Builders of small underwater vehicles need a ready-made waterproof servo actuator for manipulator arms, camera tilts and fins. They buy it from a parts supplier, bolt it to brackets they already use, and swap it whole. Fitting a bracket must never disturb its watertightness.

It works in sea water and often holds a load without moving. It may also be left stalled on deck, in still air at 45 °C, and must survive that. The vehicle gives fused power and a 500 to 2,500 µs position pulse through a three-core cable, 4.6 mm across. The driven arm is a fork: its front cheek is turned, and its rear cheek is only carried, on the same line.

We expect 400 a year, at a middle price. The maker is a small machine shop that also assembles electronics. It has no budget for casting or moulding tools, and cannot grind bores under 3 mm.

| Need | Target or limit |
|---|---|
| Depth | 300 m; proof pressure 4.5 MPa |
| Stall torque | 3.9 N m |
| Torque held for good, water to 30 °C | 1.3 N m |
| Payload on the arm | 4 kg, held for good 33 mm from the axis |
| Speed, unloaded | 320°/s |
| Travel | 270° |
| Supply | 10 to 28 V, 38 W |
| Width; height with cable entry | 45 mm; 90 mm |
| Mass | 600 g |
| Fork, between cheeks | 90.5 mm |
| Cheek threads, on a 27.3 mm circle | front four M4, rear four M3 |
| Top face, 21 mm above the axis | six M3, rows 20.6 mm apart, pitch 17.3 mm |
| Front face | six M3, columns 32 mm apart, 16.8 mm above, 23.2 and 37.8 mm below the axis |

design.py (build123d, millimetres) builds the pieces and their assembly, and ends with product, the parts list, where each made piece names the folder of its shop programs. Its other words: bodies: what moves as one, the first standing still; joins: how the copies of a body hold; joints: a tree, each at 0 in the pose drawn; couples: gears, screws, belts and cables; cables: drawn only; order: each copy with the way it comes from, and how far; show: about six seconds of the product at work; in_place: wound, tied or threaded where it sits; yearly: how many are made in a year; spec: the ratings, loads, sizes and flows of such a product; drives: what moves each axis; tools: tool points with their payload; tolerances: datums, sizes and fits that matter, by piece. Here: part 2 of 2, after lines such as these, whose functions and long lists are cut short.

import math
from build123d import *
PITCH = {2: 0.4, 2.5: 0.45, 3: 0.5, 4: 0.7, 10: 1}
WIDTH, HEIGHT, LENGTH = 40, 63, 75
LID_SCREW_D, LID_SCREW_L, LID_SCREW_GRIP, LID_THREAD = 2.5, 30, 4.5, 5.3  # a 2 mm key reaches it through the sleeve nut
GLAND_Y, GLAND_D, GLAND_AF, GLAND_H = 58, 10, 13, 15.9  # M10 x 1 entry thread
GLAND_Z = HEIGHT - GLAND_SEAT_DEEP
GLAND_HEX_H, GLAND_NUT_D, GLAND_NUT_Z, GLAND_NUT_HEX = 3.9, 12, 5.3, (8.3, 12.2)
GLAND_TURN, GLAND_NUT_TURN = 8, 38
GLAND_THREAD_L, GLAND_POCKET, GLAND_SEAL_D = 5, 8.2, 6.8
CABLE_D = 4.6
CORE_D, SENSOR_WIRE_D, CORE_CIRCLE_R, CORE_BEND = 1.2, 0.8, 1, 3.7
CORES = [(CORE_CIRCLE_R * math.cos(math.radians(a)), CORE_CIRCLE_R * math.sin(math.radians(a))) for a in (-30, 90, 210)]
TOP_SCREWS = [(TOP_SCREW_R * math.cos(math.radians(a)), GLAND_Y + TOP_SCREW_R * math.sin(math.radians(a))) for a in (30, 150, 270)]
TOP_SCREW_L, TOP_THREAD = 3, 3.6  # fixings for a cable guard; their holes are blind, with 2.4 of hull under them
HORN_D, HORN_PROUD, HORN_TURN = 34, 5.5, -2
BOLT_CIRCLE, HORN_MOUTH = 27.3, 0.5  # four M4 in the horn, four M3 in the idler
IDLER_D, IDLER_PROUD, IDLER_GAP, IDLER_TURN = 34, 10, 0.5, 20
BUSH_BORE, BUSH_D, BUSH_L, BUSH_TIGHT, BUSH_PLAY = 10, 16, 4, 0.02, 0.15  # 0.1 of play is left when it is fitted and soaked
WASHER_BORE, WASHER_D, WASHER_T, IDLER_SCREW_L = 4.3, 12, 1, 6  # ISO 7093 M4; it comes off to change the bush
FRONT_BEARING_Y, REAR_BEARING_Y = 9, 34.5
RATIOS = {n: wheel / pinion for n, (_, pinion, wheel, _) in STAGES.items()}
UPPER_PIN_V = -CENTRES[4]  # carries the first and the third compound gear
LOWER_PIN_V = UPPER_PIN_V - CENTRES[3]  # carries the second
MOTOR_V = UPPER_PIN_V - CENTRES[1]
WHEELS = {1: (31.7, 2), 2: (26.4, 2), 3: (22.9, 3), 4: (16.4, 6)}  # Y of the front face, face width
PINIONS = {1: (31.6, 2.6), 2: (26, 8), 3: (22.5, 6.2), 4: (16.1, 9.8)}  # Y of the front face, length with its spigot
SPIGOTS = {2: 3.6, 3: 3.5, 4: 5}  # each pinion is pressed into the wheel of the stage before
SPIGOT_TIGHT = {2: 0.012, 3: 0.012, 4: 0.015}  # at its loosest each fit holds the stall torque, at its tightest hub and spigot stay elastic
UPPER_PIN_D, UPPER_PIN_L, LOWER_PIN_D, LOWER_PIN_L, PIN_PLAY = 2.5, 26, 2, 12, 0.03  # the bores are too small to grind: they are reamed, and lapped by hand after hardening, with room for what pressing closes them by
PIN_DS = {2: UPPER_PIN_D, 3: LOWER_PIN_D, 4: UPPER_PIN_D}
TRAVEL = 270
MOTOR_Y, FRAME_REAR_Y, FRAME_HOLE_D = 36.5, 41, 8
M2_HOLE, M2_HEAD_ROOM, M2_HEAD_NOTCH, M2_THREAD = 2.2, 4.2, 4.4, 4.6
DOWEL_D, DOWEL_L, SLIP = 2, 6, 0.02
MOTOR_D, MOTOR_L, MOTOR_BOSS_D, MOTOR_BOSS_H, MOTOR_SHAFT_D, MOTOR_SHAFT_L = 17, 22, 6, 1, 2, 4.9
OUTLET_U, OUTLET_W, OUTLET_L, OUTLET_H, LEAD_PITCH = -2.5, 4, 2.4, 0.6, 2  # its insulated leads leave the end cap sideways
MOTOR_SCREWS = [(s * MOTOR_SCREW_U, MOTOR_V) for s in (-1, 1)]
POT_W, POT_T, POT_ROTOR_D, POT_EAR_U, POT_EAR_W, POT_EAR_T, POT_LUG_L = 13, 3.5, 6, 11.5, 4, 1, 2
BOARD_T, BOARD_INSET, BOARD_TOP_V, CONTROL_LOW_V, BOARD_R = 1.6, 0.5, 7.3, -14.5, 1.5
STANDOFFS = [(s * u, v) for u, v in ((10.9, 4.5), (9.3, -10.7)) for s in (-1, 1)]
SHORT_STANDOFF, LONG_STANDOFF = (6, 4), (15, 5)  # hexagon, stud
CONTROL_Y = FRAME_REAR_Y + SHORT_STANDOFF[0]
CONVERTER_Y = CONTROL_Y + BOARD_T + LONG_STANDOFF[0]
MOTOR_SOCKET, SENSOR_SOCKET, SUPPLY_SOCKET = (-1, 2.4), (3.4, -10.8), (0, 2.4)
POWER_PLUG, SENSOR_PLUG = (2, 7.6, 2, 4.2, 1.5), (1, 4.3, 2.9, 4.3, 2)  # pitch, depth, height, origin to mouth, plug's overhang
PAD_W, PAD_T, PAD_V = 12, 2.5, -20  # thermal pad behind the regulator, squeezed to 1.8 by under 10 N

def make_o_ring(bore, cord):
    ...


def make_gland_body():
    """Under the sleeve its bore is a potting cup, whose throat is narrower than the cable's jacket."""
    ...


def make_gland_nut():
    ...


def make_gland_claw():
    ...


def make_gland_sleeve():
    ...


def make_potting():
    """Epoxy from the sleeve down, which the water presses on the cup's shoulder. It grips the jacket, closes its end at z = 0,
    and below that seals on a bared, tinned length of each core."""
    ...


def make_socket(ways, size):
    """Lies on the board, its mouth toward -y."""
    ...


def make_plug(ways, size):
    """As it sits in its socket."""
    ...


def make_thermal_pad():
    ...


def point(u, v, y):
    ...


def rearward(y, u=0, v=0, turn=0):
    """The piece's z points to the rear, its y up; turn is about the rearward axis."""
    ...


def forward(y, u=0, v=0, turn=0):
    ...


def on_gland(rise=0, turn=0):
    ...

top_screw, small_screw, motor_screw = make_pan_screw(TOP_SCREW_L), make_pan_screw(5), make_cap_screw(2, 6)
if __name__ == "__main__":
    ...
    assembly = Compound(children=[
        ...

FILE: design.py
        forward(CONVERTER_Y, *SUPPLY_SOCKET) * make_socket(3, POWER_PLUG),  # Supply socket-1
        forward(CONVERTER_Y, *SUPPLY_SOCKET) * make_plug(3, POWER_PLUG),  # Supply plug-1
        *[rearward(CONVERTER_Y + BOARD_T, u, v) * small_screw for u, v in STANDOFFS],  # Small screw
        rearward(CONVERTER_Y + BOARD_T, 0, PAD_V) * make_thermal_pad(),  # Thermal pad-1
        *[Location((x, y, HEIGHT)) * top_screw for x, y in TOP_SCREWS],  # Top screw
        on_gland(turn=GLAND_TURN) * make_gland_body(),  # Gland body-1
        on_gland(turn=GLAND_NUT_TURN) * make_gland_nut(),  # Gland nut-1
        on_gland() * make_gland_claw(),  # Gland claw-1
        on_gland() * make_gland_sleeve(),  # Gland sleeve-1
        on_gland(0.375) * make_o_ring(GLAND_D, 1),  # Gland seal-1
        on_gland() * make_potting(),  # Potting-1
    ])


# The product

FRONT, REAR, ABOVE, BELOW = [0, -1, 0], [0, 1, 0], [0, 0, 1], [0, 0, -1]
GLAND = "brass cable gland M10 x 1 with stepped potting bore, cable 3 to 5 mm, IP68"  # its sleeve relieves the cable; the potting bears the 30 bar
MOTOR = "coreless DC motor 17 x 22, knurled 2 mm shaft, side leads, 8.4 V, 17300 rpm, 1.9 ohm, 18.7 mN m at 4.1 A"
POTENTIOMETER = "servo potentiometer 13 mm, 5k linear, 330 degrees, hollow D rotor"


def made(name, material, finish, **more):
    return {name: {"folder": name.lower().replace(" ", "_"), "material": material, "finish": finish, **more}}


def bought(name, what, material, finish, **more):
    return {name: {"bought": what, "material": material, "finish": finish, **more}}


def thread(male, d, start, end, u=0):
    return {"male": male, "d": d, "pitch": PITCH[d], "from": [u, 0, start], "to": [u, 0, end]}


def standoff_entry(name, length, stud):
    return bought(name, f"male-female hexagon standoff M2 x {length} + {stud}, 4 across flats, brass", "brass", "brass", grams=round(0.115 * length, 1),
                  threads=[thread(True, 2, 0, -stud), thread(False, 2, length, length - M2_THREAD)])


def compound_fits(stage, pinion, wheel, wheel_band):
    """The pinion's ground spigot and lapped bore, and the bore of the wheel that it is pressed into."""
    wheel_y, wheel_w = WHEELS[stage - 1]
    seat = [0, 0, round(wheel_y + wheel_w / 2 - PINIONS[stage][0], 1)]
    return {pinion: {"features": [{"at": seat, "d": SPIGOTS[stage] + SPIGOT_TIGHT[stage], "size": "js5"}, {"at": seat, "d": PIN_DS[stage] + PIN_PLAY, "size": "H9"}]},
            wheel: {"features": [{"at": [0, 0, wheel_w / 2], "d": SPIGOTS[stage], "size": wheel_band}]}}


def copies(name, first, last):
    return [f"{name}-{n}" for n in range(first, last + 1)]


def put(names, way=None, travel=0):
    return {"put": [names] if isinstance(names, str) else names, **({"from": way, "travel": travel} if way else {})}


def hinge(name, body, v, y, **more):
    return {"name": name, "type": "hinge", "on": "case", "moves": body, "at": point(0, v, y), "axis": REAR, **more}


def wire(d, colour, *way):
    return {"d": d, "finish": f"{colour} plastic", "through": [["case", place, direction] for place, direction in way]}


def supply_core(k, colour):
    """Its loop lets the converter board be plugged in outside the housing."""
    u, v, y, loop_v = k * POWER_PLUG[0], SUPPLY_SOCKET[1] - sum(POWER_PLUG[3:]), CONVERTER_Y - POWER_PLUG[2] / 2, -5
    x, back = CORES[k + 1]
    return wire(CORE_D, colour,
                ([x, GLAND_Y + back, GLAND_Z], BELOW),
                ([x, GLAND_Y + back, GLAND_Z - GLAND_THREAD_L], BELOW),
                (point(u, 0, y - 2 * CORE_BEND), BELOW),
                (point(u, loop_v, y - 2 * CORE_BEND), BELOW),
                (point(u, loop_v - CORE_BEND, y - CORE_BEND), REAR),
                (point(u, loop_v, y), ABOVE),
                (point(u, v, y), ABOVE))


def motor_lead(side, colour):
    """It passes in front of the supply's loop."""
    u, v, y = MOTOR_SOCKET[0] + side * POWER_PLUG[0] / 2, MOTOR_SOCKET[1] - sum(POWER_PLUG[3:]), CONTROL_Y + BOARD_T + POWER_PLUG[2] / 2
    return wire(CORE_D, colour,
                (point(u, v, y), BELOW),
                (point(OUTLET_U + side * LEAD_PITCH / 2, MOTOR_V + MOTOR_D / 2 + OUTLET_H, MOTOR_Y + MOTOR_L - OUTLET_L / 2), BELOW))


def sensor_lead(k, colour):
    """It passes between the control board and the motor; its loop lets the plug go in from the rear."""
    u, v, plug_y = SENSOR_SOCKET[0] + k * SENSOR_PLUG[0], SENSOR_SOCKET[1], CONTROL_Y + BOARD_T + sum(SENSOR_PLUG[3:])
    under, loop_y = CONTROL_LOW_V - 1.4, plug_y + 2
    return wire(SENSOR_WIRE_D, colour,
                (point(k * 2.5, -POT_W / 2 - POT_LUG_L, FRAME_REAR_Y + POT_T / 2), BELOW),
                (point(u, under, CONTROL_Y + BOARD_T), REAR),
                (point(u, under, loop_y), REAR),
                (point(u, (under + v) / 2, loop_y + (v - under) / 2), ABOVE),
                (point(u, v, loop_y), FRONT),
                (point(u, v, plug_y), FRONT))


product = {
    "name": "Underwater servo actuator",
    "yearly": 400,
    "pieces": {
        **made("Housing", "aluminium 6061-T6", "black anodised"),
        **made("Lid", "aluminium 6061-T6", "black anodised"),
        **made("Sleeve nut", "stainless steel 316", "stainless steel"),
        **made("Horn", "aluminium 6061-T6", "aluminium"),
        **made("Horn cap", "aluminium 6061-T6", "aluminium"),
        **made("Idler disc", "aluminium 6061-T6", "black anodised"),
        **made("Idler bush", "acetal (POM)", "black plastic"),
        **made("Idler stub", "titanium grade 2", "titanium"),
        **made("Output shaft", "titanium grade 2", "titanium"),
        **made("Spacer", "stainless steel 316", "stainless steel"),
        **made("Output wheel", "case-hardening steel 16MnCr5", "blackened steel"),
        **made("Fourth pinion", "case-hardening steel 16MnCr5", "blackened steel"),
        **made("Third wheel", "case-hardening steel 16MnCr5", "blackened steel"),
        **made("Third pinion", "case-hardening steel 16MnCr5", "blackened steel"),
        **made("Second wheel", "case-hardening steel 16MnCr5", "blackened steel"),
        **made("Second pinion", "case-hardening steel 16MnCr5", "blackened steel"),
        **made("First wheel", "brass C360", "brass"),
        **made("Motor pinion", "brass C360", "brass"),
        **made("Gear case", "aluminium 6061-T6", "aluminium"),
        **made("Motor frame", "aluminium 6061-T6", "aluminium"),
        **made("Cradle", "aluminium 6061-T6", "aluminium"),
        **made("Control board", "FR4", "green plastic"),
        **made("Converter board", "FR4", "green plastic"),
        **bought("Lid screw", f"ISO4762 M{LID_SCREW_D}x{LID_SCREW_L}", "stainless steel 316", "stainless steel"),
        **bought("Idler screw", f"ISO7380 M4x{IDLER_SCREW_L}", "stainless steel 316", "stainless steel"),
        **bought("Idler washer", f"large washer ISO7093 M4, {WASHER_D} x {WASHER_T}, stainless A4", "stainless steel 316", "stainless steel", grams=0.8),
        **bought("Horn screw", "ISO4762 M3x8", "stainless steel 316", "stainless steel"),
        **bought("Top screw", f"ISO7045 M2x{TOP_SCREW_L}", "stainless steel 316", "stainless steel"),
        **bought("Small screw", "ISO7045 M2x5", "stainless steel 304", "stainless steel"),
        **bought("Long case screw", "ISO4762 M2x30", "stainless steel 304", "stainless steel"),
        **bought("Short case screw", "ISO4762 M2x16", "stainless steel 304", "stainless steel"),
        **bought("Motor screw", "ISO4762 M2x6", "stainless steel 304", "stainless steel"),
        **bought("Dowel", f"ISO2338 {DOWEL_D}x{DOWEL_L}", "steel", "steel"),
        **bought("Upper gear pin", f"hardened dowel pin {UPPER_PIN_D} m6 x {UPPER_PIN_L}, steel, ISO 8734", "hardened steel, 60 HRC", "ground steel", grams=1),
        **bought("Lower gear pin", f"hardened dowel pin {LOWER_PIN_D} m6 x {LOWER_PIN_L}, steel, ISO 8734", "hardened steel, 60 HRC", "ground steel", grams=0.3),
        **bought("Bearing inner ring", "BEARING 6800", "stainless steel 440C", "steel", grams=1.9),
        **bought("Bearing outer ring", "BEARING 6800", "stainless steel 440C", "steel", grams=3.5),
        **bought("Shaft seal", "X-ring 10.2 x 1.78, NBR 80", "rubber NBR", "black rubber", grams=0.1),
        **bought("Lid seal", "O-ring 44 x 1.5, NBR 70", "rubber NBR", "black rubber", grams=0.3),
        **bought("Gland seal", f"ORING {GLAND_D}x1", "rubber NBR", "black rubber"),
        **bought("Gland body", GLAND, "brass", "nickel-plated", grams=6.5, threads=[thread(True, GLAND_D, 0, -GLAND_THREAD_L), thread(True, GLAND_D, GLAND_NUT_Z, GLAND_NUT_HEX[1] - 1)]),
        **bought("Gland nut", GLAND, "brass", "nickel-plated", grams=5, threads=[thread(False, GLAND_D, GLAND_NUT_Z, GLAND_NUT_HEX[1])]),
        **bought("Gland claw", GLAND, "PA6", "black plastic", grams=0.2),
        **bought("Gland sleeve", GLAND, "rubber NBR", "black rubber", grams=0.2),
        **bought("Potting", "marine epoxy potting resin", "epoxy resin", "black plastic", grams=0.2),
        **bought("Motor", MOTOR, "steel, nickel plated", "nickel", grams=22, threads=[thread(False, 2, 0, -3.8, u) for u, _ in MOTOR_SCREWS]),
        **bought("Motor shaft", MOTOR, "stainless steel", "steel", grams=0.7),
        **bought("Potentiometer", POTENTIOMETER, "PBT-GF30", "black plastic", grams=1),
        **bought("Potentiometer rotor", POTENTIOMETER, "acetal (POM)", "white plastic", grams=0.1),
        **standoff_entry("Short standoff", *SHORT_STANDOFF),
        **standoff_entry("Long standoff", *LONG_STANDOFF),
        **bought("Motor socket", "Pico-Lock 2.0 socket, 2 ways, 6.5 A", "PA6-GF30", "black plastic", grams=0.2),
        **bought("Motor plug", "Pico-Lock 2.0 plug, 2 ways, 6.5 A", "PA6", "white plastic", grams=0.1),
        **bought("Supply socket", "Pico-Lock 2.0 socket, 3 ways, 6 A", "PA6-GF30", "black plastic", grams=0.2),
        **bought("Supply plug", "Pico-Lock 2.0 plug, 3 ways, 6 A", "PA6", "white plastic", grams=0.1),
        **bought("Sensor socket", "JST SH socket, top entry, 3 ways, 1 A", "PA6-GF30", "white plastic", grams=0.1),
        **bought("Sensor plug", "JST SH plug, 3 ways, 1 A", "PA6", "white plastic", grams=0.1),
        **bought("Link header", "stacking pin header 2x3, 2.54 mm pitch, 3 A a pin", "PBT-GF30", "black plastic", grams=0.6),
        **bought("Link socket", "stacking socket 2x3, 2.54 mm pitch, 3 A a pin", "PBT-GF30", "black plastic", grams=0.3),
        **bought("Thermal pad", f"ultra-soft self-adhesive thermal gap pad {PAD_W} x {PAD_W} x {PAD_T}, 5 W/mK, 60 kPa at 30%", "silicone", "blue plastic", grams=0.9),
    },
    "bodies": {
        "case": ["Housing-1"],
        "output": ["Output shaft-1", "Output wheel-1", "Spacer-1", "Horn-1", "Horn cap-1", "Horn screw-1", "Potentiometer rotor-1", *copies("Bearing inner ring", 1, 2)],
        "third gear": ["Third wheel-1", "Fourth pinion-1"],
        "second gear": ["Second wheel-1", "Third pinion-1"],
        "first gear": ["First wheel-1", "Second pinion-1"],
        "rotor": ["Motor shaft-1", "Motor pinion-1"],
        "idler": ["Idler disc-1", "Idler bush-1"],
    },
    "joins": [
        ["Fourth pinion-1", "Third wheel-1", "press"],
        ["Third pinion-1", "Second wheel-1", "press"],
        ["Second pinion-1", "First wheel-1", "press"],
        ["Motor pinion-1", "Motor shaft-1", "press"],
        # m6 in H7 grips only lightly, and the shoulders of their holes trap them
        *[[pin, "Motor frame-1", "press"] for pin in (*copies("Dowel", 1, 2), "Upper gear pin-1", "Lower gear pin-1")],
        ["Horn-1", "Output shaft-1", "press"],
        *[[sleeve, "Housing-1", "press"] for sleeve in copies("Sleeve nut", 1, 6)],  # their straight knurl is drawn smooth
        ["Bearing outer ring-1", "Gear case-1", "press"],
        ["Bearing outer ring-2", "Motor frame-1", "press"],
        ["Output wheel-1", "Output shaft-1", "glue"],  # retaining compound; the hexagon carries the torque
        ["Idler stub-1", "Lid-1", "press"],  # the shank's straight knurl is drawn smooth
        ["Idler bush-1", "Idler disc-1", "snap"],  # it is also 0.02 tight, so that it turns with the disc
        ["Potting-1", "Gland body-1", "glue"],
        ["Thermal pad-1", "Converter board-1", "glue"],  # its own adhesive face
        *[[part, "Control board-1", "solder"] for part in ("Motor socket-1", "Sensor socket-1", "Link header-1")],
        *[[part, "Converter board-1", "solder"] for part in ("Supply socket-1", "Link socket-1")],
        *[[f"{lead} plug-1", f"{lead} socket-1", "press"] for lead in ("Motor", "Sensor", "Supply")],  # they unplug by hand, and the Pico-Locks latch
    ],
    "tolerances": {
        **compound_fits(2, "Second pinion", "First wheel", "H5"),
        **compound_fits(3, "Third pinion", "Second wheel", "JS5"),
        **compound_fits(4, "Fourth pinion", "Third wheel", "JS5"),
    },
    "joints": [
        hinge("output", "output", 0, FRONT_BEARING_Y, range=[-TRAVEL / 2 - HORN_TURN, TRAVEL / 2 - HORN_TURN]),
        hinge("third gear", "third gear", UPPER_PIN_V, WHEELS[3][0]),
        hinge("second gear", "second gear", LOWER_PIN_V, WHEELS[2][0]),
        hinge("first gear", "first gear", UPPER_PIN_V, WHEELS[1][0]),
        hinge("rotor", "rotor", MOTOR_V, MOTOR_Y),
        hinge("idler", "idler", 0, LENGTH + BUSH_L / 2),
    ],
    "couples": [
        {"follows": "third gear", "drive": "output", "ratio": -RATIOS[4], "between": ["Fourth pinion-1", "Output wheel-1"]},
        {"follows": "second gear", "drive": "third gear", "ratio": -RATIOS[3], "between": ["Third pinion-1", "Third wheel-1"]},
        {"follows": "first gear", "drive": "second gear", "ratio": -RATIOS[2], "between": ["Second pinion-1", "Second wheel-1"]},
        {"follows": "rotor", "drive": "first gear", "ratio": -RATIOS[1], "between": ["Motor pinion-1", "First wheel-1"]},
    ],
    # 8.4 V / (1.9 + 0.15 ohm of bridge, shunt and leads) = 4.1 A; 18.7 mN m x 318 x 0.67, less 0.07 of seal drag = 3.9 N m at stall, a third of it for good
    # 17300 rpm / 318 = 326 degrees a second, 320 with the seals' drag
    "drives": [{"joint": "output", "by": ["Motor-1", "Motor shaft-1"], "rated": 1.3, "peak": 3.9, "speed": 320, "brake": False}],
    # The payload hangs on the user's arm, not on the axis: 4 kg stalls the drive at 100 mm and is held for good at 33 mm
    "tools": [{"on": "Horn-1", "at": point(0, 0, -HORN_PROUD), "payload_kg": 4}],

    # Rails
    #   10 to 28 V, 3.8 A at most: vehicle's fused supply, cable (red, black), converter board J1, fuse F1, surge diode D1, regulator U1
    #   8.4 V, 5 A: regulator U1, link header (two pins a pole), control board; diode D3 takes what the motor gives back as it brakes
    #   3.3 V, 20 mA: control board U1, for the microcontroller U2 and the potentiometer
    # Motor, 4.1 A at stall: MOSFET bridge Q1 to Q4 of the control board (12 A, dead time from a resistor and a diode at each gate), J2, orange and brown leads
    #   Shunt R5 reports the current to U2. Whatever U2 does, comparator U4 chops it at 4.5 A, also in a reversal,
    #   and after 1.1 s of stall holds the bridge's mean input to 4.9 W (1.55 A in the motor, 1.4 N m)
    # Potentiometer: U2's analogue input, J3, red, yellow and green leads
    # Command, pulses of 500 to 2500 microseconds: cable (white), J1, link header, U2
    # There is no brake and no stop button: the vehicle cuts the supply.
    "cables": [
        {"d": CABLE_D, "finish": "black rubber", "through": [
            ["case", [0, GLAND_Y, GLAND_Z], ABOVE], ["case", [0, GLAND_Y, GLAND_Z + GLAND_H], ABOVE], ["case", [1.5, GLAND_Y, HEIGHT + 40], [0.15, 0, 1]]]},
        *[supply_core(k, colour) for k, colour in ((-1, "red"), (0, "black"), (1, "white"))],
        *[motor_lead(side, colour) for side, colour in ((-1, "orange"), (1, "brown"))],
        *[sensor_lead(k, colour) for k, colour in ((-1, "red"), (0, "yellow"), (1, "green"))],
    ],
    "order": [
        {"group": "motor", "steps": [put(["Motor-1", "Motor shaft-1"]), put("Motor pinion-1", FRONT, 6)]},
        {"group": "first gear", "steps": [put("First wheel-1"), put("Second pinion-1", FRONT, 5)]},
        {"group": "second gear", "steps": [put("Second wheel-1"), put("Third pinion-1", FRONT, 5)]},
        {"group": "third gear", "steps": [put("Third wheel-1"), put("Fourth pinion-1", FRONT, 5)]},
        {"group": "gear case", "steps": [put("Gear case-1"), put(["Bearing inner ring-1", "Bearing outer ring-1"], FRONT, 6)]},
        {"group": "control", "steps": [put("Control board-1"), put(["Motor socket-1", "Sensor socket-1", "Link header-1"], REAR, 8)]},
        {"group": "converter", "steps": [put("Converter board-1"), put(["Supply socket-1", "Link socket-1"], FRONT, 8), {"put": ["Supply plug-1"], "path": [[0, 0, -4.3], [0, -8, 0]]}]},
        {"group": "core", "steps": [
            put("Motor frame-1"),
            put(["Bearing inner ring-2", "Bearing outer ring-2"], FRONT, 14),
            put(["Upper gear pin-1", "Lower gear pin-1", *copies("Dowel", 1, 2)], FRONT, 10),
            put("@motor", REAR, 26),
            put(copies("Motor screw", 1, 2), FRONT, 14),
            put("@first gear", FRONT, 24),
            put("@second gear", FRONT, 20),
            put("@third gear", FRONT, 16),
            put("Output shaft-1", FRONT, 35),
            put("Output wheel-1", FRONT, 26),
            put("Spacer-1", FRONT, 20),
            put("@gear case", FRONT, 32),
            put(copies("Short case screw", 1, 2), FRONT, 26),
            put("Cradle-1", REAR, 10),
            put(copies("Long case screw", 1, 2), FRONT, 36),
            put(["Potentiometer-1", "Potentiometer rotor-1"], REAR, 30),
            put(copies("Small screw", 1, 2), REAR, 32),
            put(copies("Short standoff", 1, 4), REAR, 32),
            put("@control", REAR, 26),
            {"put": ["Motor plug-1"], "path": [[0, 0, -4.3], [0, 20, 0]]},
            put("Sensor plug-1", REAR, 18),
            put(copies("Long standoff", 1, 4), REAR, 26)]},
        {"group": "gland", "steps": [put(["Gland body-1", "Gland claw-1", "Gland sleeve-1", "Gland nut-1"]), {"put": ["Potting-1"], "in_place": "poured"}, put("Gland seal-1", BELOW, 8)]},
        {"group": "lid", "steps": [
            put("Lid-1"),
            put("Idler stub-1", REAR, 8),
            put("Idler bush-1", REAR, 8),
            put("Idler washer-1", REAR, 8),
            put("Idler screw-1", REAR, 12),
            put("Idler disc-1", REAR, 10),
            put("Lid seal-1", FRONT, 4)]},
        put("Housing-1"),
        put("Shaft seal-2", FRONT, 10),
        put("Shaft seal-1", FRONT, 8),
        put("@core", REAR, 80),
        put(copies("Top screw", 1, 3), ABOVE, 6),
        put("@gland", ABOVE, 8),
        put("@converter", REAR, 22),
        put(copies("Small screw", 3, 6), REAR, 18),
        put("Thermal pad-1", REAR, 12),
        put("@lid", REAR, 12),
        put(copies("Lid screw", 1, 6), FRONT, 74),
        put(copies("Sleeve nut", 1, 6), FRONT, 10),
        put("Horn-1", FRONT, 6),
        put("Horn cap-1", FRONT, 7),
        put("Horn screw-1", FRONT, 15),
    ],
    "show": [
        {"move": {"output": 90, "idler": 90}, "seconds": 1},
        {"move": {"output": -TRAVEL / 2 - HORN_TURN, "idler": -TRAVEL / 2 - HORN_TURN}, "seconds": 1.8},
        {"move": {"output": TRAVEL / 2 - HORN_TURN, "idler": TRAVEL / 2 - HORN_TURN}, "seconds": 2},
        {"move": {"output": 0, "idler": 0}, "seconds": 1.2},
    ],
    "spec": {
        "size": [WIDTH, HORN_PROUD + LENGTH + IDLER_PROUD, GLAND_Z + GLAND_H],
        "grams": 500,
        "volts": 28,
        "watts": 38,
        "ip": 68,
        "mates": [[flange, f"PCD {BOLT_CIRCLE}"] for flange in ("Horn-1", "Idler disc-1")],
        "loads": [
            {"joint": "output", "newton_metres": 3.9},
            {"on": "Output shaft-1", "newtons": 240, "way": REAR},  # 30 bar of water
            {"on": "Lid-1", "newtons": 4700, "way": FRONT}],
    },
}
